We build machines to order for university space labs, and the next job is a four-wheeled planetary rover prototype: a driving chassis with an open electronics box and a folding camera mast. The lab adds its own camera and arm. Expect about one a year. It's a mid-priced job, so I don't want to pay for tooling.

It has to carry 10 kg of arm and samples on the box, with that weight up to 300 mm ahead of the middle, plus a 1 kg camera head at least 700 mm above the ground. The camera fixes to a 1/4-20 UNC stud and the aerial is SMA. Loaded, it should do 1 m/s, climb a 20 degree slope, turn on the spot and stay put on that slope with the power off. All four wheels must stay on the ground when any two stand on 150 mm rocks, and I want 200 mm clear under the box. It works outdoors on dusty ground, in dry weather only, and students will be in the electronics all the time.

The lab's chargers are for 12.8 V packs. Give it an hour's running at an average of 250 W. There must be an emergency stop that cuts the drives without relying on software. For the van it must fit a 1.1 x 1.1 m floor space and fold to under 600 mm high, and one person has to work the mast without tools. Bare weight under 35 kg, please, so that two people can lift it.

The designer's answer:

## What the ground and the payload ask

Loaded, the rover is 30 + 10 + 1 = 41 kg, or 402 N, about 100 N a wheel. With the payload right forward the front wheels carry 122 N each. I take three times the static load for knocks.

- **Slope:** 402 × sin 20° = 138 N, plus about 57 N of rolling drag in loose soil (coefficient 0.15). On a 138 mm wheel radius that is 195 × 0.138 / 4 = 6.7 N m a wheel.
- **Rocks:** the worst case is two diagonal wheels up. With a 666 mm wheelbase each side then pitches asin(150/666) = 13°, in opposite directions.
- **Payload:** 98 N at 300 mm tries to pitch the box with 29 N m.

## Keeping four wheels down

| Choice | Option | Result |
|---|---|---|
| Suspension | Rigid frame | Lifts a wheel when diagonal wheels are on rocks |
| | Six wheels on rockers and bogies | Two more gearmotors with encoders (1.35 kg each) and wheels (about 1.2 kg each) take 30 kg past 35 kg |
| | **Four wheels on two rockers** | All wheels follow the ground without springs |
| Levelling | Bevel differential on the axle | Splits the axle and fills the middle of the box |
| | **Bar across the top, two links** | Leaves box and axle whole |
| Steering | Steered wheels | Four more actuators, and room for the wheels to swing |
| | **Skid steering** | No added parts; costs torque |

The track is 810 mm, wider than the wheelbase, which helps a skid turn. At a friction of 0.6, turning on the spot takes 0.6 × 402 × 0.333 / (4 × 0.405) = 50 N at each rim, or 6.8 N m. Rolling drag in loose soil adds 2.1 N m.

## Rockers on one through axle

Each wheel's middle lies 140 mm outboard of its rocker, so the wheels try to twist the rocker off its pivot. At the box face this is 201 N × 172 mm = 35 N m. On stub axles each 25 mm thick housing would have to hold that moment. A single 19.95 mm stainless axle lets the two sides balance. Between the housings it carries 201 N × 185 mm = 37 N m: 48 MPa in bending, about 145 MPa in a knock.

A rocker is two 25 x 25 x 2 legs at 30° between two 6 mm fork plates. At the first fork bolt a front leg sees 122 N × 283 mm = 35 N m, or 27 MPa, and the wheel's offset adds about 9 MPa. The leg joints use shoulder screws in reamed holes, so they cannot slip and let a wheel sag. Dry bushes need no grease that would hold dust.

The rockers swing 18.5° one way and 19.8° the other before the legs land on rubber sleeves. The near left leg has no sleeve. The far right one holds it through the bar, and above about 35 N m it lands on a pad under the outrigger.

## The bar and its transport pin

The links pull on the forks 93 mm above the pivot. The payload's 29 N m gives 29.4 / (2 × 0.092) = 160 N in each. At 265 mm from the bar's pivot that is about 42 N m, or 40 MPa in the 40 x 4 flat leg alone.

For transport an 8 mm pin through bar and top rail locks the rockers level. If the locked rover stands on two diagonal wheels, each link carries 201 × 0.333 / 0.092 = 730 N. The pin, 150 mm from the pivot, then takes 2.5 kN, and the bar stays under 190 MPa against a yield of about 275. A threefold knock in that stance would bend it, so the pinned rover must stand on all four wheels in the van, and the pin must be out before it drives.

## Drives and wheels

| Per wheel | Needed | Available |
|---|---|---|
| 20° slope | 6.7 N m | 7.5 N m rated at 80 rpm |
| Turn on the spot | 8.9 N m | 16 N m peak, for seconds; 7.5 N m rated |
| Speed | 1 m/s | 80 rpm × 0.867 m = 1.16 m/s |

A 50:1 worm gearmotor also resists back-driving, where a planetary one would leave all the holding to a brake. The wheel sits straight on the motor's shaft, with no outer bearing. At the step to 12 mm a front wheel's 122 N × 102 mm and the side force of a turn, 73 N × 138 mm, give 22.5 N m, or 133 MPa before the keyway. A knock of three times the wheel load gives 220 MPa.

The wheels are 276 x 152 mm. A plywood tube, a routed disc and a rim ring need no mould and are light. A rubber mesh gives grip.

## A mast that stands up by itself

A motor would add weight and wiring for a move made twice a day. A gas spring of 250 N works 123 mm from the hinge when the mast is up and presses it on a rubber pad with 31 N m, so nothing rattles. Folding starts with about 31 / 0.49 = 63 N at the head. The mast goes down 77° onto a sprung buffer, and an index plunger catches it.

Stowed, the spring's lever is only 31 mm. It gives about 8 N m at its nominal force, somewhat more with the gas compressed, against about 8 N m for mast and camera. The buffer adds 17 N at 450 mm to start the lift.

## Pieces for a run of one

| Pieces | Material | Process and what it asks |
|---|---|---|
| Frame rails, posts, legs, mast tubes | 6061-T6 | Sawn and jig-drilled; square ends |
| Corner brackets | 6061-T6 | Sawn from angle; one pattern |
| Differential bar; pivot housings | 6061-T6 | Sawn from angle and flat bar; bar tapered on the router, fits reamed |
| Fork, motor, foot and head plates, spider, strut tab | 6061-T6 | Laser-cut; fits reamed afterwards |
| Floor, switch panel, left wall, battery tray and clamp | 5052-H32 | Laser-cut; tray and clamp bent |
| Window, right and rear walls; deck | Polycarbonate | Laser-cut, which browns the edges; deck routed |
| Axle; hinge pin | Stainless 303; 420 | Turned and ground; pin hardened |
| Hubs, axle and fork spacers | 6061-T6 | Turned; hub keyway broached |
| Stop posts, rod-end spacers | 7075-T6 | Turned; posts tapped |
| Wheel discs, rim rings, drums | Plywood | Routed; drum sawn from tube |
| Treads | Natural rubber | Laser-cut strip, glued |

The frame is riveted. Welding would soften the T6 tube and pull the box out of square. The long bolts across frame rails and mast beam pass through crush sleeves.

Gearmotors, encoders, bushes, rod ends, gas spring, plunger, battery and electronics are bought, except for the interface board, which is our own.

## Power and wiring

The 12.8 V, 30 Ah battery holds 384 Wh. Four motors at rating draw 60 A, behind an 80 A fuse. One contact of the stop button is in series with the contactor's coil, so it cuts the drive supply by wire. The other tells the drivers to brake. Motor and encoder leads run inside the legs and enter the box close to the pivots, where they move least.

## Assembly and service

1. Rivet the lower frame and floor. Slide the axle through both housings, then screw them down, so that the axle lines them up.
2. Add top rails, walls, bar and electronics.
3. Build each rocker on the bench and hang it.
4. Fit the mast beam, then the mast. Its hinge pin aligns the foot plate before that is bolted.
5. Fit the wheels, trim the links until the box is level, lay the harness and join the battery disconnect last.

A wheel comes off with one M8 nut and a set screw. The box has no lid, so the electronics are reached from above. The left driver lies partly under the deck, which is held by four screws.

## Check against the brief

The model that follows has neither the four brakes nor the wider track spoken of below. The brakes must be in before it is released, and the buyer must have answered on the 200 mm.

- **Floor space:** met, 962 x 942 mm.
- **Folded height:** met, about 500 mm without the camera. The camera's stud then lies at about 350 mm, so the camera may reach up to 250 mm above it. The transport pin must be in, because the stowed head lies in the far left wheel's swing.
- **Bare mass:** 30 kg by estimate without the four brakes; to be weighed with them.
- **Camera height:** met, plate top at 789 mm. Stud and SMA hole are provided.
- **Payload:** strength met by calculation for bar, axle and legs, with 120, 145 and 108 MPa at three times the load against yields of about 275, 205 and 275; fatigue of the motor shafts at their sharp step and keyway is still to be worked out, and the step's radius agreed with the maker; the plywood wheel discs are to be tested in knocks. The arm bolts to four M6 holes in the top side rails, 440 mm apart across the box and 160 mm along it, with crush sleeves; without them the lab would have to clamp it or drill.
- **Speed, slope, turning:** speed and the torque for turning met by calculation. The torque for the slope is to be worked out again once the brakes are chosen: each kilogram they add takes 6.7 / 41 = 0.16 N m of the 7.5 − 6.7 = 0.8 N m to spare. The slope also needs a grip of 195 / 378 = 0.52, which is to be tested in loose soil. A turn on the spot needs more than the rated torque, but a full one takes only about 3 s.
- **Holding on the slope:** missed. It rests on worm friction alone. Shaking can free a worm, so each gearmotor must be ordered with a spring-applied brake on the free end of its worm, because one on the motor's tail would strike the box as the rockers swing; this adds mass and draws current while driving. The slope asks 138 × 0.138 / 4 = 4.8 N m of a wheel, or 4.8 / 50 = 0.1 N m at the worm. The brake's size, its supply from behind the contactor and the way of its leads up the leg are still to be worked out.
- **Rocks of 150 mm:** met, 13° needed and 18.5° available. A vertical step that high is more than the wheel radius and will not be climbed.
- **200 mm under the box:** the frame gives 264 mm, at a mast beam bolt. Missed at the corners, where the ends of the motors reach in under the box at about 175 mm. The modem's USB lead passes under the floor, where a loose one would hang down to about 160 mm; a clip keeps it at about 275 mm. The motor plates beside the wheels are at about 97 mm. The motors reach in by about 20 mm, so to clear the corners rockers and wheels must move out by about 25 mm a side, to 962 + 50 = 1012 mm overall, with a longer axle and bar and the mast moved too. Is that worth it to the buyer, or will 175 mm do there?
- **Chargers and running time:** met, with a 12.8 V pack and 384 / 250 = 1.5 h. The chargers need a plug that fits the battery's half of the disconnect, so a loose mating half goes with the rover, with reducing sleeves for a charger's thinner wires; neither is in the model yet.
- **Students in the electronics:** met; the power studs are under covers, and the disconnect cuts off all but the battery, its fuse and their leads. The fan's blades would lie open inside the box, so an 80 mm wire finger guard covers its inner face, under its four nuts.
- **Emergency stop:** met, by a contact in the coil circuit of a 150 A contactor; the drivers' limits let through 4 × 30 = 120 A at most.
- **Mast without tools:** folding is met. Self-raising with 1 kg has little margin; to be tested.
- **Dry, dusty ground:** dry use is met. Dust in the open box, and wear of the motor bushes that carry the wheels, are to be tested.
- **Cost:** not costed, so whether it is mid-priced stays open until made and bought pieces are priced; no piece needs a mould or die of its own.

design.py (build123d, millimetres) builds the pieces and their assembly, and ends with product, the parts list, where each made piece names the folder of its shop programs. Its other words: bodies: what moves as one, the first standing still; joins: how the copies of a body hold; joints: a tree, each at 0 in the pose drawn; stops: copies that meet at the end of a range; loops: pins that close a linkage; couples: gears, screws, belts and cables; followers: pushed along until they touch; rolls: how it runs on the floor; springs: their two ends; cables: drawn only; order: each copy with the way it comes from, and how far; show: about six seconds of the product at work; along: threaded on before the wire is fixed; carries: the load of its use; yearly: how many are made in a year; spec: the ratings, loads, sizes and flows of such a product; drives: what moves each axis; tools: tool points with their payload; tolerances: datums, sizes and fits that matter, by piece. Part 1 of 4:

FILE: design.py
"""Four-wheel rocker rover: an open electronics box slung between two rockers, which a bar differential keeps level."""
import math
from collections import defaultdict
from functools import cache

from build123d import *
from build123d.topology import SkipClean


# ---- Box frame
TUBE, TUBE_WALL = 25, 2
BOX_W, BOX_L, BOX_H = 465, 505, 160
FRONT, BOTTOM = -240, 302  # the frame's near face and underside
BACK, TOP, MID_Y, MID_Z = FRONT + BOX_L, BOTTOM + BOX_H, FRONT + BOX_L / 2, BOTTOM + BOX_H / 2
SIDE, INSIDE, RAIL_X = BOX_W / 2, BOX_W / 2 - TUBE, (BOX_W - TUBE) / 2
FRONT_Y, BACK_Y, LOW_Z, HIGH_Z = FRONT + TUBE / 2, BACK - TUBE / 2, BOTTOM + TUBE / 2, TOP - TUBE / 2
POST_H = BOX_H - 2 * TUBE
FRONT_OUTRIGGER = -334
REAR_OUTRIGGER = -323  # with the buffer on it, so that the far wheel swings 6 clear
REAR_POST_W, REAR_POST_X = 40, 55
BRACKET, BRACKET_T, BRACKET_W, BRACKET_HOLES = 50, 4, 20, (20, 39)
BIG_RIVET_HOLE, RIVET_HOLE = 4.9, 3.3
PLASTIC_RIVET_HOLE = 4.2  # lets polycarbonate grow with heat
SHEET = 2
PANEL_EDGE = -73  # where the switch panel meets the window
FRONT_RIVETS, REAR_RIVETS = (-200, -89, -58, 3, 59, 112, 200), (-200, -100, 0, 140, 200)
SIDE_RIVETS, SIDE_END_RIVET, FLOOR_RIVETS = (-165, 0, 165), 240, (-140, -45, 45, 140)
ARM_BOLTS = (-80, 80)  # M6 holes for the lab's arm, from the middle of each top side rail
POST_RIVETS = (-45, 0, 45)
STRIP_X, STRIP_W, STRIP_T = (-32, 135), 25, 1
TAPE_W, TAPE_T, LONG_TAPE, SHORT_TAPE = 25, 2, 112, 48
PANEL_TAPE_AT, RIM_TAPE_X, RAIL_TAPE_Y = (-118, 319), -36, -105
FOIL, FOIL_AT = (120, 110, 0.2), (-158, 385)
OUTRIGGER_HOLES, REAR_OUTRIGGER_HOLES, REAR_POST_HOLES = (-306, -271, -252), (-296, -290), ((-12, -34), 9)  # left open
STOP_BUTTON_AT, STOP_BUTTON_HOLE = (-118, 415), 22.3
SWITCH_AT, SWITCH_CUT, SWITCH_PIVOT, SWITCH_THROW = (-191, 390), (22, 28.7), 1.1, 16
NET_HOLE_AT, NET_HOLE = (192, 354), 16
GROMMET_Y, GROMMET_Z, GROMMET_HOLE = -78, 347, 25
FLOOR_GROMMET_AT = (178, -180)
LEAD_CLIP_AT, LEAD_CLIP_BORE, LEAD_CLIP_RISE = (178, -50), 4, 4  # keeps the modem's USB lead up under the floor
FAN_Y, FAN, FAN_T, FAN_PITCH = 142, 80, 25, 71.5
FAN_GUARD_T, FAN_GUARD_RINGS = 1.6, (38, 30, 22)  # its wire, and the rings' outer radii
VENT_HOLE, VENT_PITCH, VENT_ROWS = 5, 7.5, 9
# A crush sleeve passes one wall of its tube and stands on the other, which the bolt thus clamps to the next piece with its 5 kN
CRUSH_D, CRUSH_WALL, CRUSH_HOLE, CRUSH_L = 10, 1.5, 10.1, TUBE - TUBE_WALL
WASHER_T, SMALL_WASHER_T = 1.6, 1
CLEAR = {3: 3.4, 4: 4.5, 5: 5.5, 6: 6.6, 8: 9}
PITCH = {3: 0.5, 4: 0.7, 5: 0.8, 6: 1, 8: 1.25}

# ---- Rocker pivot
PIVOT_Z = 342
AXLE_D, AXLE_END, AXLE_EDGE = 19.95, 302, 1  # fixed; the rockers' 20 mm dry bushes turn on it
HOUSING_L, HOUSING_H, HOUSING_BOLT = 80, 40, 28
# Stops: the tops of the legs land on rubber sleeves, on both sides at once; 80 N m on one gives 640 N, or 2.3 MPa in the rubber
STOP_Y, STOP_POST_D, STOP_SHANK, STOP_D, STOP_L = {-1: (144,), 1: (-127, 144)}, 16, 12, 28, 30
# The near left leg has a pad under the outrigger instead. The far right stop holds it through the bar, which springs 2.4 degrees at 35 N m (95 MPa); then it lands
LEG_PAD = (25, 15, 10)
SPACER_D, AXLE_SPACER_BORE, SPACER_EDGE, END_PLAY = 28, 20.2, 0.5, 0.2
PIVOT_BUSH = (20, 23, 16.5, 30, 1.5)  # bore, seat, length, flange and its thickness
BAR_BUSH, HINGE_BUSH = (10, 12, 7, 18, 1), (12, 14, 7, 20, 1)
PIN_PLAY, FLANGE_PLAY = 0.04, 0.3  # of the journals in these two bushes, across and along
COLLAR_D, COLLAR_L = 32, 14  # DIN 705 A20

# ---- Rockers; u runs up a leg from the wheel's axis and v square to it, upward
WHEEL_D, WHEEL_W, WHEELBASE, TRACK = 276, 152, 666, 810
LEG_X, LEG_SLOPE, LEG_V, LEG_FOOT, LEG_L = 265, 30, -17.5, 50, 312
FOOT_BOLTS, FORK_BOLTS = (61, 87), (317, 350)
FOOT_SHOULDER, FORK_SHOULDER, FITTED_PLAY = (6, 30), (8, 35), 0.02  # ISO 7379 shoulder screws in reamed holes: the legs' joints carry in shear, not by friction
LEG_WIRE_HOLE, BUSH_HOLE, ENCODER_WIRE_AT = 16, 8, (74, -11.5)
ENCODER_HOLE, ENCODER_HOLE_AT, ENCODER_PLUG = 12, (74, -14), (7, 7, 4)  # the plug passes the hole's bush
PLATE = 6
PLATE_U, PLATE_V = (-31, 97), (-30, 34)
PLATE_X = LEG_X + TUBE / 2  # the gearbox's mounting face
FORK_TIP, FORK_RISE, FORK_HALF, LEVER = 11.3, 103, 66, 93
ROCKER_SWING = (-18.5, 19.8)  # at each end the legs are 0.5 into the rubber of their sleeves
COS, SIN = math.cos(math.radians(LEG_SLOPE)), math.sin(math.radians(LEG_SLOPE))

# ---- Gearmotor, about its output shaft, z outboard from the mounting face
WORM_V, WORM_Z, WORM_RATIO = 26, -33.5, 50
GEARBOX_R, GEARBOX_Z, COVER_T = 29, (-45.5, -23), 2.5
MOUNT_R, MOUNT_ANGLES, BOSS_R, NOSE_D = 25.4, (90, 210, 330), 6, 22  # three M6 on a 50.8 circle
COVER_LUGS = ((-26, -20), (-21, 24), (16, 38), (24, -22))
FLANGE_U, FLANGE_T, CAN_D, CAN_END = 38, 6, 60, 116
SHAFT_D, SEAT_D, SHOULDER_Z = 15, 11.98, 25.5
KEY, KEY_L, KEY_DEPTH = 4, 20, 2.5  # DIN 6885 A 4 x 4 x 20
ENCODER_D, ENCODER_H, ENCODER_NOSE, ENCODER_SCREW, ENCODER_OUT = 56, 16.5, 42, 23, 12

# ---- Wheel, z outboard from its inner edge
WHEEL_Z = (TRACK - WHEEL_W) / 2 - PLATE_X
TREAD_T, DRUM_T, SEAM = 1.5, 4, 0.2
DRUM_WALL = 6  # between the two rebates, in which disc and rim ring are seated
DRUM_D = WHEEL_D - 2 * TREAD_T
DISC_D, PLY, RECESS, RIM_BORE = DRUM_D - 2 * DRUM_T - 0.2, 18, 7, 226
DIAMONDS_ROUND, DIAMONDS_ACROSS, TREAD_SECTORS, TREAD_RIB, TREAD_EDGE = 78, 6, 13, 1.6, 2
SPOKE_W, SPOKE_HOLES, WINDOW_R, WINDOW_CORNER, SPOKE_ANGLE = 46, ((56, 22), (100, 30)), (42, 114), 18, 68
HUB_D, HUB_BORE, HUB_FLANGE, HUB_PILOT, HUB_CIRCLE = 24, 12, 76, 16, 60
HUB_BARREL, HUB_PILOT_HOLE = WHEEL_Z - SHOULDER_Z, HUB_D + 0.2
CLAMP_RING_T = 5

# ---- Differential
BAR_L, BAR_H, BAR_T, BAR_LINE, BAR_GAP = 562, 20, 4, 16, 3
BAR_W, BAR_END_W, BAR_TAPER = 40, 26, 170  # the flat leg is deepest where it is bent most, and clears the links at its ends
LINK_D, ROD_END_L, ROD_END_W, ROD_END_IN, BAR_SPACER = 10, 36, 9, 12, 3
BALL_SPACER_D = 9  # no wider than the ball's flat, so that the rod end keeps its 13 degrees of tilt
BAR_BALL_Z = TOP + BAR_GAP + BAR_T + BAR_SPACER + ROD_END_W / 2
BALL_BOLT_HOLE, FORK_BALL_SPACER = 6.1, (TUBE - ROD_END_W) / 2
LINK_L = 183
BAR_BLOCK, BAR_BLOCK_SCREW = (50, 22, 10), 17  # with the flat leg it seats two bushes, 14 long in all and nearly level with the rod ends
# The transport pin goes down through bar and rail, and so keeps both rockers level and the far wheel off the stowed mast. It is kept in the rear post
LOCK_X, LOCK_HOLE, LOCK_PIN, LOCK_GRIP, LOCK_RING = 150, 8.2, 8, 40, 25
SLEEVE_D, SLEEVE_BORE, SLEEVE_FLANGE, BAR_CAP_T = BAR_BUSH[0] - PIN_PLAY, 6.2, 20, 3

# ---- Mast; its pieces are measured from the hinge
BEAM_X, BEAM_Z, BEAM_L = FRONT_OUTRIGGER + TUBE / 2, BOTTOM - TUBE / 2, 265
BEAM_SETBACK, FOOT_CORNER = 4, 9  # keep these corners out of the near wheel's swing
FOOT_PLATE_T, FOOT_PLATE_H, FOOT_PLATE_END = 8, 75, -55
FOOT_X = FRONT_OUTRIGGER - FOOT_PLATE_T
MAST, MAST_X, MAST_Y, MAST_L, MAST_HEEL, MAST_FOLD = 20, -358, -197, 502, 13.5, 77
MAST_TOP = MAST_L - MAST_HEEL
HINGE_D, HINGE_FLANGE = HINGE_BUSH[0] - PIN_PLAY, 22
MAST_WALL = 3  # its walls seat the hinge bushes
FOOT_BOLT_Y, STRUT_Y = -150, -70
# The catch, an index plunger in the foot plate, springs out over the folded mast
CATCH_D, CATCH_PITCH, CATCH_THREAD, CATCH_PIN, CATCH_TRAVEL, CATCH_NOSE, CATCH_NUT_T = 12, 1.5, 20, 6, 6, 5, 6
CATCH_ALONG, CATCH_PLAY, CATCH_LAND = 95, 0.4, 14
STOP_TUBE_Z, STOP_TUBE_L, STOP_TUBE_BOLTS, MAST_PAD_Z = 286, 171, (295, 342), 440
MAST_PAD = (20, 30, 8)
HANGER_W, HANGER_H, HANGER_BOLT = 40, 62, 11
TAB_W, TAB_H, TAB_T, TAB_Z, TAB_BOLTS, STRUT_OUT = 50, 38, 3, 408, (398, 418), 23
STRUT_TUBE, STRUT_ROD, STRUT_BODY, STRUT_BALL, STRUT_RISE = 15, 6, 242, 8, 9
SOCKET_L, STRAP_Z, COAX_HOLE, COAX_Z = 40, 462, 6, 38
COAX_D, COAX_CLIP, COAX_CLIP_X, COAX_CLIP_RISE = 2, (12, 12, 1.5), -296, 3  # the clip, behind the outrigger, keeps the aerial's lead above the leg's swing
SOCKET_BORE = MAST + 0.2  # broached, for a bond line of epoxy all round the mast
SPIDER, SPIDER_ARM, SPIDER_T, SPIDER_HOLES = 100, 20, 8, (24, 42)
HEAD_W, HEAD_L, HEAD_T, HEAD_CORNER = 152, 144, 3, 34
HEAD_Z = MAST_TOP + SPIDER_T
HEAD_HOLES, CAMERA_STUD, AERIAL_AT = ((42, 38), (60, 38), (42, 54)), (32, 54), (-58, -14)
BLOCK_W, BLOCK_H = 35, 35
BLOCK_FRONT, BLOCK_T = -6, 16  # its back slopes, so that it lies level on the buffer pin
BUFFER_X, BUFFER_D, BUFFER_L, BUFFER_UP, BUFFER_STROKE, BUFFER_HEAD = -315, 6, 119, 75, 18.3, (12, 2)
BUFFER_SPRING_D, BUFFER_WIRE, BUFFER_COILS, BUFFER_FREE, BUFFER_TUBE = 10.5, 1, 22, 95, (8, 0.9)
CLIP_GROOVE, CLIP_T, GROOVE_W = 5, 0.7, 0.8  # E-clip DIN 6799

# ---- Electrics
BATTERY, BATTERY_AT = (175, 166, 100), (40, -117)
CLAMP_W, CLAMP_FOOT, TRAY_LIP, BEND_R = 40, 26, 22, 2
PAD_FREE, PAD_T, PAD_X = 10, 7, 65  # foam, squeezed by 30 per cent close to the clamp's legs
CLAMP_BOLT = BATTERY[0] / 2 + 19
DRIVER, DRIVER_X, DRIVER_Y, DRIVER_TERMINALS = (90, 70, 26), 135, 60, 12
CONTACTOR_AT, MAIN_FUSE_AT, BUS_AT, CONVERTER_AT = (-160, -135), (-100, -140), (48, 55), (172, 175)
COMPUTER, COMPUTER_AT = (110, 130, 98), (80, 170)
DECK, DECK_AT, DECK_T, DECK_RISE, DECK_POSTS = (212, 184), (-92, 140), 3, 60, (196, 168)  # it begins behind the left driver's terminals
DECK_Z = BOTTOM + DECK_RISE + DECK_T
FUSE_BLOCK, FUSE_BLOCK_AT = (84, 44, 32), (-100, 71)
MODEM, MODEM_AT = (104, 28, 54), (-90, 216)
BOARD, BOARD_AT, BOARD_HOLES, BOARD_T, BOARD_RISE = (120, 80), (-105, 140), (110, 70), 1.6, 8
BOARD_PORTS = {"encoder 1": (-43, -33), "encoder 2": (-28, -33), "encoder 3": (-13, -33), "encoder 4": (2, -33), "driver 1": (20, -33), "driver 2": (39, -33),
               "fan": (-44, 33), "coil": (-30, 33), "stop": (-11, 33), "supply": (43, 32), "usb": (58, -4)}
PLUG_GRIP = 14  # how far a lead reaches into its plug
USB_HUB, USB_HUB_AT, USB_PORTS = (42, 100, 22), (163, 256), (-30, 30)
USB_A, USB_B, JACK_D, JACK_DEPTH = (12, 4.5), (8, 7.3), 5.5, 10  # the plugs' shells
COVER_WALL = 1.5  # of the covers over the power terminals
# Tapped holes under each bought unit, from its middle
UNIT_SCREWS = {"Motor driver": [(x, y) for x in (-38, 38) for y in (-22, 28)], "Computer": [(x, y) for x in (-37.5, 37.5) for y in (-37.5, 37.5)],
               "Contactor": [(0, -30), (0, 30)], "Main fuse": [(0, -38), (0, 38)], "Bus bar": [(0, -34), (0, 34)], "Converter": [(0, -28), (0, 28)],
               "Fuse block": [(-30, 0), (30, 0)], "Modem": [(-40, 0), (40, 0)]}
FLOOR_UNITS = [("Motor driver", (-DRIVER_X, DRIVER_Y)), ("Motor driver", (DRIVER_X, DRIVER_Y)), ("Computer", COMPUTER_AT), ("Contactor", CONTACTOR_AT),
               ("Main fuse", MAIN_FUSE_AT), ("Bus bar", BUS_AT), ("Converter", CONVERTER_AT)]
DECK_UNITS = [("Fuse block", FUSE_BLOCK_AT), ("Modem", MODEM_AT)]

X, Y, Z = Vector(1, 0, 0), Vector(0, 1, 0), Vector(0, 0, 1)
UP, DOWN = (Align.CENTER, Align.CENTER, Align.MIN), (Align.CENTER, Align.CENTER, Align.MAX)
BOTH = (-1, 1)


def on(point, z_dir=Z, x_dir=None):
    """A place at point whose z axis runs along z_dir."""
    return Location(Plane(origin=point, x_dir=x_dir, z_dir=z_dir))


def grid(size, about=(0, 0)):
    """The four corners of a hole pattern."""
    return [(about[0] + i * size[0] / 2, about[1] + j * size[1] / 2) for i in BOTH for j in BOTH]


def polar(r, angle):
    return r * math.cos(math.radians(angle)), r * math.sin(math.radians(angle))


def leg_point(u, v):
    """How far a point of a leg lies from the pivot, along the rover and upward."""
    return WHEELBASE / 2 - u * COS + v * SIN, WHEEL_D / 2 + u * SIN + v * COS - PIVOT_Z


def hole(at, along, d, depth, **more):
    """A jig-drilled hole; more gives its tap, reamer or countersink."""
    return {"at": list(at), "along": list(along), "d": d, "depth": depth, **more}


def tapped(at, along, m, depth, through=False):
    return hole(at, along, m - PITCH[m], depth + 4 * PITCH[m], tap=m, tap_depth=depth + (2 * PITCH[m] if through else 0))


def reamed(at, along, d, thickness):
    return hole(at, along, round(d, 1) - 0.25, thickness + d / 2, ream=d)


def drill(holes):
    """Cuts holes in the part that is being built; threads are drawn at their major diameter."""
    with BuildPart(mode=Mode.PRIVATE) as tools:
        for h in holes:
            with Locations(on(h["at"], h["along"])):
                Cylinder(h.get("ream", h["d"]) / 2, h["depth"], align=UP)
                if "tap" in h:
                    Cylinder(h["tap"] / 2, h["tap_depth"], align=UP)
                if "countersink" in h:
                    Cone(h["countersink"] / 2, 0, h["countersink"] / 2, align=UP)
    add(tools.part, mode=Mode.SUBTRACT)


def turned(*profile):
    """A round piece from its half section, given as (r, z)."""
    with BuildPart() as piece:
        with BuildSketch(Plane.XZ):
            Polygon(*profile, align=None)
        revolve(axis=Axis.Z)
    return piece.part


def ring(bore, outside, length, edge=0):
    """A sleeve or washer standing on z = 0, its edges broken by edge."""
    with BuildPart() as piece:
        Cylinder(outside / 2, length, align=UP)
        Hole(bore / 2)
        if edge:
            chamfer(piece.edges().filter_by(GeomType.CIRCLE), edge)
    return piece.part


# ---- Sawn and drilled tubes, each along its own x
def through(stations, axis, d, size=TUBE, off=(0, 0, 0)):
    """Holes through both walls."""
    return [hole(X * s + axis * (size / 2) + Vector(off), -axis, d, size + d) for s in stations]


def one_wall(stations, face, d=RIVET_HOLE, size=TUBE):
    return [hole(X * s + face * (size / 2), -face, d, TUBE_WALL + d) for s in stations]


def sleeved(stations, face, d=CLEAR[6]):
    """Holes for crush sleeves that go in at face, and for their bolts in the wall opposite."""
    return one_wall(stations, face, CRUSH_HOLE) + one_wall(stations, -face, d)


def leg_holes(hand):
    """The motor plate lies on the side z = hand."""
    face = Z * hand
    return (one_wall(FOOT_BOLTS, -face, CRUSH_HOLE) + [reamed(X * u + face * (TUBE / 2), -face, FOOT_SHOULDER[0] + FITTED_PLAY, 2 * TUBE_WALL) for u in FOOT_BOLTS]
            + [reamed((u, 0, TUBE / 2), -Z, FORK_SHOULDER[0] + FITTED_PLAY, TUBE) for u in FORK_BOLTS] + [hole((sum(FORK_BOLTS) / 2, TUBE / 2, 0), -Y, LEG_WIRE_HOLE, 9)]
            + [hole((ENCODER_HOLE_AT[0], ENCODER_HOLE_AT[1] - LEG_V, hand * TUBE / 2), -face, ENCODER_HOLE, 7)])


def bracket_holes(span):
    """Rivet stations of the brackets in two inside corners that lie span apart."""
    return [end * (span / 2 - s) for end in BOTH for s in BRACKET_HOLES]


SIDE_BRACKETS, CROSS_BRACKETS = bracket_holes(BOX_L - 2 * TUBE), bracket_holes(2 * INSIDE)
POST_BRACKET = [REAR_POST_X + REAR_POST_W / 2 + s for s in BRACKET_HOLES]
SIDE_HOLES = through(SIDE_BRACKETS, Y, BIG_RIVET_HOLE) + through(SIDE_BRACKETS, Z, BIG_RIVET_HOLE)
LOW_SIDE_HOLES = {s: SIDE_HOLES + one_wall(SIDE_RIVETS, -Z) + one_wall(SIDE_RIVETS, Y * -s) + sleeved([e * HOUSING_BOLT - MID_Y for e in BOTH], -Z)
                  + through([y - MID_Y for y in STOP_Y[s]], Y, STOP_SHANK + 0.1) for s in BOTH}
CROSS_HOLES = through(CROSS_BRACKETS, Y, BIG_RIVET_HOLE)
FRONT_HOLES = CROSS_HOLES + one_wall(FRONT_RIVETS + STRIP_X, -Y)
REAR_HOLES = CROSS_HOLES + one_wall(REAR_RIVETS, Y) + through(POST_BRACKET, Z, BIG_RIVET_HOLE)
POST_HOLES = bracket_holes(POST_H)
# name: width, height, from, to, holes
TUBES = {
    "Top side rail": (TUBE, TUBE, -BOX_L / 2, BOX_L / 2, SIDE_HOLES + one_wall(SIDE_RIVETS + (-SIDE_END_RIVET, SIDE_END_RIVET), -Y) + sleeved(ARM_BOLTS, -Z)),
    "Bottom right rail": (TUBE, TUBE, -BOX_L / 2, BOX_L / 2, LOW_SIDE_HOLES[1]),
    "Bottom left rail": (TUBE, TUBE, TUBE - BOX_L / 2, BOX_L / 2 - TUBE, LOW_SIDE_HOLES[-1]),
    "Top front rail": (TUBE, TUBE, -INSIDE, INSIDE, FRONT_HOLES + sleeved([0], -Z) + through([LOCK_X], Z, LOCK_HOLE)),
    "Top rear rail": (TUBE, TUBE, -INSIDE, INSIDE, REAR_HOLES),
    "Bottom front rail": (TUBE, TUBE, FRONT_OUTRIGGER, INSIDE, FRONT_HOLES + one_wall(FLOOR_RIVETS, -Z) + sleeved([BEAM_X], Z)
                          + through([-SIDE - s for s in BRACKET_HOLES], Y, BIG_RIVET_HOLE) + one_wall(OUTRIGGER_HOLES, Z, BIG_RIVET_HOLE)),
    "Bottom rear rail": (TUBE, TUBE, REAR_OUTRIGGER, INSIDE, REAR_HOLES + one_wall(FLOOR_RIVETS, -Z) + through([BUFFER_X], Z, BUFFER_TUBE[0] + 0.1)
                         + one_wall(REAR_OUTRIGGER_HOLES, Z)),
    "Corner post": (TUBE, TUBE, -POST_H / 2, POST_H / 2, through(POST_HOLES, Y, BIG_RIVET_HOLE) + one_wall(POST_RIVETS, -Y) + one_wall([0], Z)),
    "Rear post": (TUBE, REAR_POST_W, -POST_H / 2, POST_H / 2, through(POST_HOLES, Z, BIG_RIVET_HOLE, REAR_POST_W) + one_wall(POST_RIVETS, Y)
                  + through([0], Z, LOCK_HOLE, REAR_POST_W) + [hole((x, -TUBE / 2, s * REAR_POST_HOLES[1]), Y, BIG_RIVET_HOLE, 7) for x in REAR_POST_HOLES[0] for s in BOTH]),
    "Leg": (TUBE, TUBE, LEG_FOOT, LEG_FOOT + LEG_L, leg_holes(1)),
    "Mirrored leg": (TUBE, TUBE, LEG_FOOT, LEG_FOOT + LEG_L, leg_holes(-1)),
    "Mast beam": (TUBE, TUBE, FRONT + BEAM_SETBACK, FRONT + BEAM_L, sleeved([FRONT_Y, -HANGER_BOLT, HANGER_BOLT], -Z) + sleeved([FOOT_BOLT_Y], -Y)
                  + [reamed((MAST_Y, TUBE / 2, 0), -Y, HINGE_BUSH[0], TUBE)]
                  + one_wall([STRUT_Y], Y, 7) + [hole((FRONT_Y, TUBE / 2, STOP_TUBE_BOLTS[0] - BEAM_Z), -Y, 7, 6)]),
    "Mast stop tube": (TUBE, TUBE, STOP_TUBE_Z, STOP_TUBE_Z + STOP_TUBE_L, sleeved(STOP_TUBE_BOLTS, -Z)),
    "Mast tube": (MAST, MAST, -MAST_HEEL, MAST_TOP, [reamed((0, 0, MAST / 2), -Z, HINGE_BUSH[1], MAST)] + through(TAB_BOLTS + (STRAP_Z,), Y, CLEAR[6], MAST)
                  + one_wall([COAX_Z], -Z, COAX_HOLE, MAST)),
    "Head socket": (TUBE, TUBE, MAST_TOP - SOCKET_L, MAST_TOP, through([STRAP_Z], Y, CLEAR[6]) + one_wall([MAST_TOP - 9], Y, 4)),
}


def wall_of(name):
    return MAST_WALL if name in ("Mast tube", "Head socket") else TUBE_WALL


def sawn_tube(name):
    width, height, start, end, holes = TUBES[name]
    with BuildPart() as tube:
        with BuildSketch(Plane.YZ.offset(start)):
            Rectangle(width, height)
            Rectangle(width - 2 * wall_of(name), height - 2 * wall_of(name), mode=Mode.SUBTRACT)
        extrude(amount=end - start)
        drill(holes)
    return tube.part


def make_top_side_rail():
    return sawn_tube("Top side rail")


def make_bottom_right_rail():
    return sawn_tube("Bottom right rail")


def make_bottom_left_rail():
    return sawn_tube("Bottom left rail")


def make_top_front_rail():
    return sawn_tube("Top front rail")


def make_top_rear_rail():
    return sawn_tube("Top rear rail")


def make_bottom_front_rail():
    return sawn_tube("Bottom front rail")


def make_bottom_rear_rail():
    return sawn_tube("Bottom rear rail")


def make_corner_post():
    return sawn_tube("Corner post")


def make_rear_post():
    return sawn_tube("Rear post")


def make_leg():
    return sawn_tube("Leg")


def make_mirrored_leg():
    return sawn_tube("Mirrored leg")


def make_mast_beam():
    return sawn_tube("Mast beam")


def make_mast_stop_tube():
    return sawn_tube("Mast stop tube")


def make_mast_tube():
    return sawn_tube("Mast tube")


def make_head_socket():
    with BuildPart() as socket:
        add(sawn_tube("Head socket"))
        with BuildSketch(Plane.YZ.offset(MAST_TOP)):
            Rectangle(SOCKET_BORE, SOCKET_BORE)
        extrude(amount=-SOCKET_L, mode=Mode.SUBTRACT)
    return socket.part


def make_crush_sleeve():
    return ring(CRUSH_D - 2 * CRUSH_WALL, CRUSH_D, CRUSH_L)


BRACKET_DRILLING = [hole(leg * s + face * BRACKET_T, -face, BIG_RIVET_HOLE, 7) for leg, face in ((X, Y), (Y, X)) for s in BRACKET_HOLES]


@cache
def make_corner_bracket():
    with BuildPart() as bracket:
        with BuildSketch():
            Rectangle(BRACKET, BRACKET_T, align=Align.MIN)
            Rectangle(BRACKET_T, BRACKET, align=Align.MIN)
        extrude(amount=BRACKET_W / 2, both=True)
        drill(BRACKET_DRILLING)
    return bracket.part


# ---- Skin. The flats of the end walls are drawn in the rover's x and z, those of the side walls in y and z.
FRONT_PATTERN = [(x, z) for x in FRONT_RIVETS for z in (LOW_Z, HIGH_Z)] + [(s * RAIL_X, MID_Z + z) for s in BOTH for z in POST_RIVETS]
STRIP_PATTERN = [(x, z) for x in STRIP_X for z in (LOW_Z, HIGH_Z)]
REAR_PATTERN = [(x, z) for x in REAR_RIVETS for z in (LOW_Z, HIGH_Z)] + [(x, MID_Z + z) for x in (-RAIL_X, REAR_POST_X, RAIL_X) for z in POST_RIVETS]
SIDE_PATTERN = [(MID_Y + y, z) for y in SIDE_RIVETS for z in (LOW_Z, HIGH_Z)] + [(y, z) for y in (FRONT_Y, BACK_Y) for z in (MID_Z, HIGH_Z)]
FLOOR_PATTERN = [(s * RAIL_X, MID_Y + y) for s in BOTH for y in SIDE_RIVETS] + [(x, y) for x in FLOOR_RIVETS for y in (FRONT_Y, BACK_Y)]
HOUSING_BOLTS = grid((2 * RAIL_X, 2 * HOUSING_BOLT))
CLAMP_BOLTS = grid((2 * CLAMP_BOLT, CLAMP_W / 2), BATTERY_AT)
FLOOR_SCREWS = [(at[0] + x, at[1] + y) for name, at in FLOOR_UNITS for x, y in UNIT_SCREWS[name]] + grid(DECK_POSTS, DECK_AT)
DECK_SCREWS = [(at[0] + x, at[1] + y) for name, at in DECK_UNITS for x, y in UNIT_SCREWS[name]]


def blank(x0, y0, x1, y1, mode=Mode.ADD):
    with Locations((x0, y0)):
        Rectangle(x1 - x0, y1 - y0, align=Align.MIN, mode=mode)


def punch(points, d):
    with Locations(*points):
        Circle(d / 2, mode=Mode.SUBTRACT)


def side_wall_flat(side, rivet_hole):
    with BuildSketch() as flat:
        blank(FRONT, BOTTOM, BACK, TOP)
        punch(SIDE_PATTERN, rivet_hole)
        punch([(0, PIVOT_Z)], SPACER_D + 2)
        punch([(y, LOW_Z) for y in STOP_Y[side]], STOP_POST_D + 2)
        punch([(GROMMET_Y, GROMMET_Z)], GROMMET_HOLE)
    return flat.sketch


def make_floor():
    with BuildPart() as floor:
        with BuildSketch():
            blank(-SIDE, FRONT, SIDE, BACK)
            punch(FLOOR_PATTERN, RIVET_HOLE)
            punch(HOUSING_BOLTS, CLEAR[6])
            punch(CLAMP_BOLTS, CLEAR[5])
            punch(FLOOR_SCREWS, CLEAR[4])
            punch([FLOOR_GROMMET_AT], GROMMET_HOLE)
        extrude(amount=SHEET)
    return floor.part


def make_switch_panel():
    with BuildPart() as panel:
        with BuildSketch():
            blank(-SIDE, BOTTOM, PANEL_EDGE, TOP)
            punch([p for p in FRONT_PATTERN if p[0] < PANEL_EDGE], RIVET_HOLE)
            punch([(x, z) for x in CROSS_BRACKETS if x < 0 for z in (LOW_Z, HIGH_Z)] + [(-RAIL_X, MID_Z + z) for z in POST_HOLES], BIG_RIVET_HOLE)
            punch([STOP_BUTTON_AT], STOP_BUTTON_HOLE)  # 22 mm operator, IEC 60947-5-1
            with Locations(SWITCH_AT):
                Rectangle(*SWITCH_CUT, mode=Mode.SUBTRACT)
        extrude(amount=SHEET)
    return panel.part


def make_window():
    with BuildPart() as window:
        with BuildSketch():
            blank(PANEL_EDGE + 1, BOTTOM, SIDE, TOP)
            punch([p for p in FRONT_PATTERN if p[0] > PANEL_EDGE] + STRIP_PATTERN, PLASTIC_RIVET_HOLE)
            punch([NET_HOLE_AT], NET_HOLE)
        extrude(amount=SHEET)
    return window.part


def make_window_strip():
    with BuildPart() as strip:
        with BuildSketch():
            Rectangle(STRIP_W, BOX_H)
            punch([(0, z - MID_Z) for z in (LOW_Z, HIGH_Z)], RIVET_HOLE)
        extrude(amount=STRIP_T)
    return strip.part


def make_left_wall():
    with BuildPart() as wall:
        with BuildSketch():
            add(side_wall_flat(-1, RIVET_HOLE))
            blank(FRONT, BOTTOM, FRONT + TUBE + BRACKET + 2, BOTTOM + TUBE + 1, Mode.SUBTRACT)  # the outriggers pass here
            blank(BACK - TUBE - 1, BOTTOM, BACK, BOTTOM + TUBE + 1, Mode.SUBTRACT)
            punch(grid((FAN_PITCH, FAN_PITCH), (FAN_Y, MID_Z)), CLEAR[4])  # 80 mm fan
            with Locations((FAN_Y, MID_Z)), GridLocations(VENT_PITCH, VENT_PITCH, VENT_ROWS, VENT_ROWS):
                Circle(VENT_HOLE / 2, mode=Mode.SUBTRACT)
        extrude(amount=SHEET)
    return wall.part


def make_right_wall():
    with BuildPart() as wall:
        extrude(side_wall_flat(1, PLASTIC_RIVET_HOLE), amount=SHEET)
    return wall.part


def make_rear_wall():
    with BuildPart() as wall:
        with BuildSketch():
            blank(-SIDE, BOTTOM, SIDE, TOP)
            punch(REAR_PATTERN, PLASTIC_RIVET_HOLE)
        extrude(amount=SHEET)
    return wall.part


def make_deck():
    with BuildPart() as deck:
        with BuildSketch():
            with Locations(DECK_AT):
                RectangleRounded(*DECK, 6)
            punch(grid(DECK_POSTS, DECK_AT) + DECK_SCREWS, CLEAR[4])
            punch(grid(BOARD_HOLES, BOARD_AT), CLEAR[3])
        extrude(amount=DECK_T)
    return deck.part


def folded(*line):
    """The section of a bent sheet from the corners of its middle line."""
    with BuildSketch() as section:
        with BuildLine():
            FilletPolyline(*line, radius=BEND_R + SHEET / 2)
            offset(amount=SHEET / 2, side=Side.BOTH, kind=Kind.ARC)
        make_face()
        for end, before in ((line[0], line[1]), (line[-1], line[-2])):  # square ends
            with Locations(Vector(end) + (Vector(end) - Vector(before)).normalized() * SHEET):
                Rectangle(2 * SHEET, 2 * SHEET, mode=Mode.SUBTRACT)
    return section.sketch


TRAY_L, TRAY_HALF = 2 * CLAMP_BOLT + 20, BATTERY[1] / 2 + BEND_R + SHEET / 2
CLAMP_HALF, CLAMP_H = BATTERY[0] / 2 + BEND_R + SHEET / 2, BATTERY[2] + PAD_T


def make_battery_tray():
    with BuildPart() as tray:
        with BuildSketch(Plane.YZ):
            add(folded((-TRAY_HALF, TRAY_LIP), (-TRAY_HALF, SHEET / 2), (TRAY_HALF, SHEET / 2), (TRAY_HALF, TRAY_LIP)))
        extrude(amount=TRAY_L / 2, both=True)
        with Locations(*grid((2 * CLAMP_BOLT, CLAMP_W / 2))):
            Hole(CLEAR[5] / 2)
    return tray.part


def make_battery_clamp():
    half = [(CLAMP_HALF, CLAMP_H + SHEET / 2), (CLAMP_HALF, SHEET / 2), (CLAMP_HALF + CLAMP_FOOT, SHEET / 2)]
    with BuildPart() as clamp:
        with BuildSketch(Plane.XZ):
            add(folded(*[(-x, z) for x, z in half[::-1]], *half))
        extrude(amount=CLAMP_W / 2, both=True)
        with Locations(*grid((2 * CLAMP_BOLT, CLAMP_W / 2))):
            Hole(CLEAR[5] / 2)
    return clamp.part


def make_battery_pad():
    with BuildPart() as pad:  # drawn at its free thickness, which reaches into clamp and battery
        Box(CLAMP_W, CLAMP_W, PAD_FREE, align=UP)
    return pad.part


# ---- Pivot and rockers
HOUSING_BASE = BOTTOM + TUBE - PIVOT_Z
HOUSING_TOP = HOUSING_BASE + HOUSING_H
HOUSING_DRILLING = ([{**reamed((0, 0, TUBE), -Z, PIVOT_BUSH[0], TUBE), "countersink": PIVOT_BUSH[0] + 2 * SPACER_EDGE}]
                    + [tapped((s * HOUSING_BOLT, HOUSING_BASE, TUBE / 2), Y, 6, 16) for s in BOTH] + [tapped((0, HOUSING_TOP, TUBE / 2), -Y, 6, HOUSING_TOP - PIVOT_BUSH[0] / 2, True)])


def make_pivot_housing():
    with BuildPart() as housing:
        with BuildSketch():
            blank(-HOUSING_L / 2, HOUSING_BASE, HOUSING_L / 2, HOUSING_TOP)
        extrude(amount=TUBE)
        drill(HOUSING_DRILLING)
    return housing.part


def make_axle():
    with BuildPart() as axle:
        Cylinder(AXLE_D / 2, AXLE_END - FRONT_OUTRIGGER, align=UP)
        chamfer(axle.edges().filter_by(GeomType.CIRCLE), AXLE_EDGE)
    return axle.part


AXLE_SPACER_L = LEG_X - TUBE / 2 - PLATE - PIVOT_BUSH[4] - END_PLAY - SIDE


def make_axle_spacer():
    return ring(AXLE_SPACER_BORE, SPACER_D, AXLE_SPACER_L, SPACER_EDGE)


def make_fork_spacer():
    return ring(PIVOT_BUSH[1], SPACER_D, TUBE, SPACER_EDGE)


STOP_POST_L = LEG_X + STOP_L / 2 + 1 - SIDE
STOP_POST_DRILLING = [tapped((0, 0, -TUBE), Z, 6, 12)]


def make_stop_post():
    with BuildPart() as post:  # its shank passes both walls of the rail
        Cylinder(STOP_POST_D / 2, STOP_POST_L, align=UP)
        Cylinder(STOP_SHANK / 2, TUBE, align=DOWN)
        rims = post.edges().filter_by(GeomType.CIRCLE).sort_by(Axis.Z)
        chamfer([rims[0], rims[-1]], SPACER_EDGE)
        drill(STOP_POST_DRILLING)
    return post.part


def make_stop_sleeve():
    return ring(STOP_POST_D, STOP_D, STOP_L)


FORK_HOLES = [(s * leg_point(u, LEG_V)[0], leg_point(u, LEG_V)[1]) for s in BOTH for u in FORK_BOLTS]


def make_fork_plate():
    u = (WHEELBASE / 2 + (LEG_V + TUBE / 2) * SIN - FORK_HALF) / COS  # where the plate's edge meets the leg's top
    half = [leg_point(u, LEG_V - TUBE / 2), leg_point(u, LEG_V + TUBE / 2), (FORK_TIP, FORK_RISE)]
    with BuildPart() as plate:
        with BuildSketch() as flat:
            Polygon(*half, *[(-x, y) for x, y in half[::-1]], align=None)
            fillet(flat.vertices(), 2)
            punch(FORK_HOLES, FORK_SHOULDER[0] + FITTED_PLAY)
            punch([(0, LEVER)], BALL_BOLT_HOLE)
            punch([(0, 0)], PIVOT_BUSH[1])
        extrude(amount=PLATE)
    return plate.part


def mounts(hand):
    return [polar(MOUNT_R, hand * a) for a in MOUNT_ANGLES]


def motor_plate_drilling(hand):
    return ([hole((x, y, PLATE), -Z, CLEAR[6], PLATE + 3, countersink=13.5) for x, y in mounts(hand)] + [tapped((s * ENCODER_SCREW, 0, PLATE), -Z, 3, PLATE, True) for s in BOTH]
            + [reamed((u, hand * LEG_V, PLATE), -Z, FOOT_SHOULDER[0] + FITTED_PLAY, PLATE) for u in FOOT_BOLTS])


def motor_plate_flat(hand):
    with BuildSketch() as flat:
        low, high = sorted(hand * v for v in PLATE_V)
        blank(PLATE_U[0], low, PLATE_U[1], high)
        fillet(flat.vertices(), 1.5)
        punch([(0, 0)], NOSE_D + 0.3)
        punch([(ENCODER_HOLE_AT[0], hand * ENCODER_HOLE_AT[1])], ENCODER_HOLE)
    return flat.sketch


def motor_plate(hand):
    with BuildPart() as plate:
        extrude(motor_plate_flat(hand), amount=PLATE)
        drill(motor_plate_drilling(hand))
    return plate.part


def make_right_motor_plate():
    return motor_plate(1)


def make_left_motor_plate():
    return motor_plate(-1)


# ---- Wheel
HUB_SCREWS = [polar(HUB_CIRCLE / 2, 30 + 60 * k) for k in range(6)]
KEY_Z = -KEY_L / 2
HUB_DRILLING = [tapped((x, y, 0), Z, 5, RECESS, True) for x, y in HUB_SCREWS] + [tapped((0, HUB_D / 2, KEY_Z), -Y, 5, (HUB_D - HUB_BORE) / 2 + 0.6, True)]
KEYWAY_TOP = HUB_BORE / 2 + 1.8


def make_hub():
    with BuildPart() as hub:
        with Locations((0, 0, -HUB_BARREL)):
            Cylinder(HUB_D / 2, HUB_BARREL + RECESS + HUB_PILOT, align=UP)
        Cylinder(HUB_FLANGE / 2, RECESS, align=UP)
        Hole(HUB_BORE / 2)
        rims = hub.edges().filter_by(GeomType.CIRCLE)
        chamfer(rims.group_by(Axis.Z)[0] + rims.group_by(Axis.Z)[-1] + rims.group_by(SortBy.RADIUS)[-1], SPACER_EDGE)
        with Locations((KEYWAY_TOP / 2, 0, 0)):
            Box(KEYWAY_TOP, KEY, WHEEL_W, mode=Mode.SUBTRACT)  # keyway, DIN 6885
        drill(HUB_DRILLING)
    return hub.part


def make_clamp_ring():
    with BuildPart() as clamp:
        with BuildSketch():
            Circle(HUB_FLANGE / 2)
            punch([(0, 0)], 40)
            punch(HUB_SCREWS, CLEAR[5])
        extrude(amount=CLAMP_RING_T)
    return clamp.part


def make_wheel_disc():
    with BuildPart() as disc:
        with BuildSketch(mode=Mode.PRIVATE) as windows:
            Circle(WINDOW_R[1])
            Circle(WINDOW_R[0], mode=Mode.SUBTRACT)
            with PolarLocations(DISC_D / 4, 3):
                Rectangle(DISC_D / 2, SPOKE_W, mode=Mode.SUBTRACT)
            fillet(windows.vertices(), WINDOW_CORNER)
        with BuildSketch():
            Circle(DISC_D / 2)
            add(windows.sketch, mode=Mode.SUBTRACT)
            for r, d in SPOKE_HOLES:
                with PolarLocations(r, 3):
                    Circle(d / 2, mode=Mode.SUBTRACT)
            punch([(0, 0)], HUB_PILOT_HOLE)
            punch(HUB_SCREWS, CLEAR[5])
        extrude(amount=PLY)
    return disc.part


def make_rim_ring():
    return ring(RIM_BORE, DISC_D, PLY)


def make_drum():
    with BuildPart() as drum:  # a length of seamless wound plywood tube
        Cylinder(DRUM_D / 2, WHEEL_W, align=UP)
        Hole(DRUM_D / 2 - DRUM_WALL)
        with Locations((0, 0, 0), (0, 0, WHEEL_W - RECESS - PLY)):
            Cylinder(DRUM_D / 2 - DRUM_T, RECESS + PLY, align=UP, mode=Mode.SUBTRACT)
    return drum.part


DIAMOND_PITCH = (math.pi * (WHEEL_D - TREAD_T) / DIAMONDS_ROUND, (WHEEL_W - 2 * TREAD_EDGE) / DIAMONDS_ACROSS)


def diamond_row(staggered):
    """One row of the tread's openings, across the wheel; a staggered row ends in half diamonds."""
    open_share = 1 - TREAD_RIB * math.hypot(*DIAMOND_PITCH) / math.prod(DIAMOND_PITCH)
    a, b = (open_share * p / 2 for p in DIAMOND_PITCH)
    with BuildSketch() as row:
        with Locations((0, WHEEL_W / 2)):
            with GridLocations(0, DIAMOND_PITCH[1], 1, DIAMONDS_ACROSS + staggered):
                Polygon((a, 0), (0, b), (-a, 0), (0, -b), align=None)
            Rectangle(DIAMOND_PITCH[0], WHEEL_W - 2 * TREAD_EDGE, mode=Mode.INTERSECT)
    return row.sketch


def tread_sector(angle):
    rows = [extrude(Plane.YZ.offset(DRUM_D / 2 - 1) * diamond_row(staggered), amount=TREAD_T + 2) for staggered in (1, 0)]
    with BuildPart() as sector:
        with BuildSketch(Plane.XZ):
            blank(DRUM_D / 2, 0, WHEEL_D / 2, WHEEL_W)
        revolve(axis=Axis.Z, revolution_arc=angle)
        add([rows[k % 2].rotate(Axis.Z, 180 * k / DIAMONDS_ROUND) for k in range(2 * DIAMONDS_ROUND // TREAD_SECTORS + 1)], mode=Mode.SUBTRACT)
    return sector.part


def make_tread():
    step = 360 / TREAD_SECTORS
    sector, last = tread_sector(step), tread_sector(step - math.degrees(2 * SEAM / WHEEL_D))  # the butt seam is at +x
    with SkipClean(), BuildPart() as tread:
        add(last.rotate(Axis.Z, -step).fuse(*[sector.rotate(Axis.Z, k * step) for k in range(TREAD_SECTORS - 1)], glue=True), clean=False)
    return tread.part


# ---- Differential
BAR_DRILLING = ([reamed((0, BAR_LINE, 0), Z, BAR_BUSH[1], BAR_T), hole((LOCK_X, BAR_LINE, 0), Z, LOCK_HOLE, BAR_T + 3)]
                + [hole((s * LEG_X, BAR_LINE, 0), Z, BALL_BOLT_HOLE, BAR_T + 3) for s in BOTH]
                + [hole((s * BAR_BLOCK_SCREW, BAR_LINE, 0), Z, CLEAR[4], BAR_T + 3, countersink=9) for s in BOTH])
BAR_BLOCK_DRILLING = [reamed((0, 0, 0), Z, BAR_BUSH[1], BAR_BLOCK[2])] + [tapped((s * BAR_BLOCK_SCREW, 0, 0), Z, 4, BAR_BLOCK[2], True) for s in BOTH]
BAR_SLEEVE = (BAR_GAP - BAR_BUSH[4], BAR_T + BAR_BLOCK[2] + 2 * BAR_BUSH[4] + FLANGE_PLAY)  # flange and journal


def make_differential_bar():
    with BuildPart() as bar:
        with BuildSketch(Plane.YZ):
            Rectangle(BAR_W, BAR_T, align=Align.MIN)
            Rectangle(BAR_T, BAR_H, align=Align.MIN)
        extrude(amount=BAR_L / 2, both=True)
        with BuildSketch():
            Polygon((BAR_L / 2 - BAR_TAPER, BAR_W), (BAR_L / 2, BAR_END_W), (BAR_L / 2, BAR_W), align=None)
            mirror(about=Plane.YZ)
        extrude(amount=BAR_T, both=True, mode=Mode.SUBTRACT)
        drill(BAR_DRILLING)
    return bar.part


def make_bar_sleeve():
    with BuildPart() as sleeve:
        Cylinder(SLEEVE_FLANGE / 2, BAR_SLEEVE[0], align=UP)
        Cylinder(SLEEVE_D / 2, sum(BAR_SLEEVE), align=UP)
        chamfer(sleeve.edges().sort_by(Axis.Z)[-1], SPACER_EDGE)
        Hole(SLEEVE_BORE / 2)
    return sleeve.part


def make_bar_cap():
    return ring(SLEEVE_BORE, BAR_BUSH[3], BAR_CAP_T)


def make_bar_block():
    with BuildPart() as block:
        Box(*BAR_BLOCK, align=UP)
        drill(BAR_BLOCK_DRILLING)
    return block.part


LINK_DRILLING = [tapped((0, 0, s * LINK_L / 2), Z * -s, 6, ROD_END_IN + 4) for s in BOTH]


def make_link_rod():
    with BuildPart() as rod:
        Cylinder(LINK_D / 2, LINK_L)
        drill(LINK_DRILLING)
    return rod.part


def make_fork_ball_spacer():
    return ring(BALL_BOLT_HOLE, BALL_SPACER_D, FORK_BALL_SPACER)


def make_bar_ball_spacer():
    return ring(BALL_BOLT_HOLE, BALL_SPACER_D, BAR_SPACER)


# ---- Mast
FOOT_PLATE_DRILLING = [tapped((y, z, FOOT_PLATE_T), -Z, 6, FOOT_PLATE_T, True) for y, z in ((FRONT_Y, STOP_TUBE_BOLTS[0]), (STRUT_Y, BEAM_Z))]
CATCH_AT = Vector(MAST_Y, BEAM_Z) + Vector(-MAST / 2 - CATCH_PIN / 2 - CATCH_PLAY, CATCH_ALONG).rotate(Axis.Z, -MAST_FOLD)

FOOT_PLATE_DRILLING += [{**reamed((MAST_Y, BEAM_Z, 0), Z, HINGE_BUSH[0], FOOT_PLATE_T), "countersink": HINGE_BUSH[0] + 2 * SPACER_EDGE},
                        hole(CATCH_AT, Z, CATCH_D - CATCH_PITCH, FOOT_PLATE_T + 5 * CATCH_PITCH, tap=CATCH_D, pitch=CATCH_PITCH, tap_depth=FOOT_PLATE_T + 2 * CATCH_PITCH)]
# The pin's shank runs through foot plate and beam; then come its flange and the journal
HINGE_PIN = (FOOT_PLATE_T + TUBE, FOOT_X - MAST_X - MAST / 2 - HINGE_BUSH[4] - FLANGE_PLAY / 2, MAST + 2 * HINGE_BUSH[4] + FLANGE_PLAY)
HINGE_DRILLING = [tapped((0, 0, -HINGE_PIN[0]), Z, 6, 12), tapped((0, 0, sum(HINGE_PIN[1:])), -Z, 6, 12)]
HANGER_DRILLING = ([hole((TUBE / 2, 0, PIVOT_Z - BOTTOM), -X, 20.5, TUBE + 8), tapped((0, 0, HANGER_H), -Z, 6, 12, True)]
                   + [tapped((0, s * HANGER_BOLT, 0), Z, 6, 16) for s in BOTH])
SPIDER_SCREWS = [(round(x), round(y)) for a in (0, 90, 180, 270) for x, y in (polar(r, a) for r in SPIDER_HOLES)]
SPIDER_DRILLING = [tapped((x, y, SPIDER_T), -Z, 5, SPIDER_T, True) for x, y in SPIDER_SCREWS[2:]] + [hole((x, y, SPIDER_T), -Z, CLEAR[5], SPIDER_T + 3) for x, y in SPIDER_SCREWS[:2]]
BLOCK_X = sum(SPIDER_HOLES) / 2 + 1
BLOCK_DRILLING = [tapped((r - BLOCK_X, 0, 0), -Z, 5, 12) for r in SPIDER_HOLES]


def foot_plate_flat():
    low = BEAM_Z - TUBE / 2
    with BuildSketch() as flat:
        Polygon((FRONT, low + FOOT_CORNER), (FRONT + FOOT_CORNER, low), (FOOT_PLATE_END, low), (FOOT_PLATE_END, BOTTOM), (CATCH_AT.X + CATCH_LAND / 2, CATCH_AT.Y + CATCH_LAND),
                (FRONT + TUBE, low + FOOT_PLATE_H), (FRONT, low + FOOT_PLATE_H), align=None)
        fillet(flat.vertices(), 3)
        punch([(FOOT_BOLT_Y, BEAM_Z), (FRONT_Y, STOP_TUBE_BOLTS[1])], CLEAR[6])
    return flat.sketch


def make_foot_plate():
    with BuildPart() as plate:
        extrude(foot_plate_flat(), amount=FOOT_PLATE_T)
        drill(FOOT_PLATE_DRILLING)
    return plate.part


def make_hinge_pin():
    with BuildPart() as pin:
        with Locations((0, 0, -HINGE_PIN[0])):
            Cylinder(HINGE_D / 2, sum(HINGE_PIN), align=UP)
        chamfer(pin.edges().filter_by(GeomType.CIRCLE), SPACER_EDGE)
        Cylinder(HINGE_FLANGE / 2, HINGE_PIN[1], align=UP)
        drill(HINGE_DRILLING)
    return pin.part


def make_beam_hanger():
    with BuildPart() as hanger:
        Box(TUBE, HANGER_W, HANGER_H, align=UP)
        drill(HANGER_DRILLING)
    return hanger.part


def make_strut_tab():
    with BuildPart() as tab:
        with BuildSketch() as flat:
            blank(MAST / 2 - TAB_W, TAB_Z - TAB_H / 2, MAST / 2, TAB_Z + TAB_H / 2)
            fillet(flat.vertices(), 1)
            punch([(0, z) for z in TAB_BOLTS] + [(-STRUT_OUT, TAB_Z)], CLEAR[6])
        extrude(amount=TAB_T)
    return tab.part


def spider_flat():
    with BuildSketch() as flat:
        Rectangle(SPIDER, SPIDER_ARM)
        Rectangle(SPIDER_ARM, SPIDER)
        Rectangle(TUBE + 10, TUBE + 10)
        fillet(flat.vertices(), 3)
        punch([(0, 0)], BUSH_HOLE)
    return flat.sketch


def make_head_spider():
    with BuildPart() as spider:
        extrude(spider_flat(), amount=SPIDER_T)
        drill(SPIDER_DRILLING)
    return spider.part


def make_head_plate():
    with BuildPart() as plate:
        with BuildSketch() as flat:
            Rectangle(HEAD_W, HEAD_L)
            chamfer(flat.vertices(), HEAD_CORNER)
            fillet(flat.vertices(), 10)
            punch([p for x, y in HEAD_HOLES for p in grid((2 * x, 2 * y))], 5)
            punch(SPIDER_SCREWS, CLEAR[5])
            punch([(0, 0)], BUSH_HOLE)
            punch([CAMERA_STUD], CLEAR[6])  # 1/4-20 UNC camera stud
            punch([AERIAL_AT], 6.5)  # SMA bulkhead
        extrude(amount=HEAD_T)
    return plate.part


def make_landing_block():
    back, slope = BLOCK_FRONT + BLOCK_T, BLOCK_H / 2 / math.tan(math.radians(MAST_FOLD))
    with BuildPart() as block:
        with BuildSketch(Plane.YZ):
            Polygon((BLOCK_FRONT, 0), (BLOCK_FRONT, -BLOCK_H), (back - slope, -BLOCK_H), (back + slope, 0), align=None)
        extrude(amount=BLOCK_W / 2, both=True)
        drill(BLOCK_DRILLING)
    return block.part


GROOVE_Z = GROOVE_W - CLIP_T - BUFFER_UP - TUBE


def make_buffer_pin():
    with BuildPart() as pin:
        Cylinder(BUFFER_D / 2, BUFFER_L - BUFFER_HEAD[1], align=DOWN)
        Cylinder(BUFFER_HEAD[0] / 2, BUFFER_HEAD[1], align=UP)
        add(Pos(0, 0, GROOVE_Z - GROOVE_W) * ring(CLIP_GROOVE, BUFFER_HEAD[0], GROOVE_W), mode=Mode.SUBTRACT)
    return pin.part


def make_buffer_sleeve():
    return ring(BUFFER_TUBE[0] - 2 * BUFFER_TUBE[1], BUFFER_TUBE[0], TUBE + BUFFER_UP - BUFFER_STROKE)  # stands in the rail, guides the pin up to its head and ends its stroke


def make_buffer_spring():
    return ring(BUFFER_SPRING_D - 2 * BUFFER_WIRE, BUFFER_SPRING_D, BUFFER_UP)


def make_interface_board():
    with BuildPart() as board:
        with BuildSketch():
            Rectangle(*BOARD)
            punch(grid(BOARD_HOLES), 3.2)
        extrude(amount=BOARD_T)
    return board.part


# ---- Bought: the worm gearmotor. hand is 1 for the right-hand model and -1 for the left-hand one.
def along_worm(hand, u):
    return Plane((u, hand * WORM_V, WORM_Z), Y, X)


def gearbox_outline(hand):
    with BuildSketch() as outline:
        Circle(GEARBOX_R)
        with Locations((11, hand * (WORM_V - 4))):
            RectangleRounded(54, 26, 5)
        with Locations(*[(x, hand * y) for x, y in COVER_LUGS]):
            Circle(4.5)
    return outline.sketch


def can_flange(hand):
    with BuildSketch() as flange:
        Circle(CAN_D / 2 + 1)
        with Locations(*[(s * hand * 15.5, -s * 15.5) for s in BOTH]):
            RectangleRounded(31, 31, 5)
    return flange.sketch


def make_gearbox(hand):
    low, high = GEARBOX_Z
    with BuildPart() as box:
        extrude(Plane.XY.offset(low) * gearbox_outline(hand), amount=6)
        with Locations((0, 0, low)):
            Cylinder(GEARBOX_R - 0.5, high - low, align=UP)
        with BuildSketch(along_worm(hand, -14)):  # worm barrel
            Circle(8.5)
            with Locations((0, (low - WORM_Z) / 2)):
                Rectangle(16, WORM_Z - low)
        extrude(amount=FLANGE_U + 14)
        with Locations(along_worm(hand, FLANGE_U - 9)):
            Cone(8, 11.5, 9, align=UP)
        extrude(along_worm(hand, FLANGE_U) * can_flange(hand), amount=FLANGE_T)
        Cylinder(13, -high, align=DOWN)
        Cylinder(NOSE_D / 2, PLATE - 1, align=UP)
        with Locations(*mounts(hand)):
            Cylinder(BOSS_R, -high + 4, align=DOWN)
        with PolarLocations(MOUNT_R / 2, 3, hand * MOUNT_ANGLES[0]):
            Box(MOUNT_R, 4, -high, align=DOWN)  # ribs
        with Locations((0, 0, low)):
            Cylinder(23, high - low - 3, align=UP, mode=Mode.SUBTRACT)
        with Locations(along_worm(hand, -12.5)):
            Cylinder(5.5, FLANGE_U + FLANGE_T + 13, align=UP, mode=Mode.SUBTRACT)
        Hole(SHAFT_D / 2 + 0.03)
        with Locations(*mounts(hand)):
            Cylinder(3, 14, align=DOWN, mode=Mode.SUBTRACT)
    return box.part


def make_gearbox_cover(hand):
    with BuildPart() as cover:
        extrude(Plane.XY.offset(GEARBOX_Z[0] - COVER_T) * gearbox_outline(hand), amount=COVER_T)
        with Locations(*[(x, hand * y, GEARBOX_Z[0] - COVER_T) for x, y in COVER_LUGS]):
            Cylinder(2.8, 2, align=DOWN)  # screw heads
    return cover.part


def make_motor_can(hand):
    start = FLANGE_U + FLANGE_T
    with BuildPart() as can:
        with Locations(along_worm(hand, start)):
            Cylinder(CAN_D / 2, CAN_END - start, align=UP)
        fillet(can.edges().sort_by(Axis.X)[-1], 8)
        with Locations(along_worm(hand, CAN_END)):
            Cone(12, 10.5, 1.5, align=UP)  # seat of the tail bearing
        extrude(along_worm(hand, start) * can_flange(hand), amount=1.5)
        with Locations(along_worm(hand, start)):
            Cylinder(CAN_D / 2 - 1.5, 14, align=UP, mode=Mode.SUBTRACT)
            Cylinder(21.5, CAN_END - start - 3, align=UP, mode=Mode.SUBTRACT)  # between the two ferrite magnets
            Cylinder(4.03, CAN_END - start + 0.5, align=UP, mode=Mode.SUBTRACT)
            with Locations(*[(s * hand * 25.5, -s * 25.5, 1.5) for s in BOTH]):
                Cylinder(3.5, 2.5, align=UP)  # screw heads
    return can.part


def make_motor_lead(hand):
    way = [(31, 45, WORM_Z), (22, 45, WORM_Z), (-12, 33, -14), (-34, 5, -11), (-32, -31, -10), (10, -32, -11), (27, -26, -12)]
    with BuildPart() as lead:
        with BuildLine() as path:
            FilletPolyline(*[(u, hand * v, z) for u, v, z in way], radius=16)
        with BuildSketch(Plane(path.line @ 0, z_dir=path.line % 0)):
            Circle(3.2)
        sweep()
        with Locations((FLANGE_U - 4, hand * 45, WORM_Z)):
            Box(8, 12, 17)  # gland at the brush plate
        with Locations((34, hand * -26, -12)):
            Box(16, 9, 13)  # keyed two-pole plug
    return lead.part


def make_armature():
    """Worm, shaft, commutator, windings and lamination stack, along z."""
    return turned((0, -12), (4.7, -12), (4.7, 12), (4, 12), (4, 46), (10, 46), (10, 55), (18, 57), (18, 62), (21, 62), (21, 102), (18, 102), (16, 109), (4, 110), (4, 116), (0, 116))


NUT_Z = WHEEL_Z + RECESS + HUB_PILOT
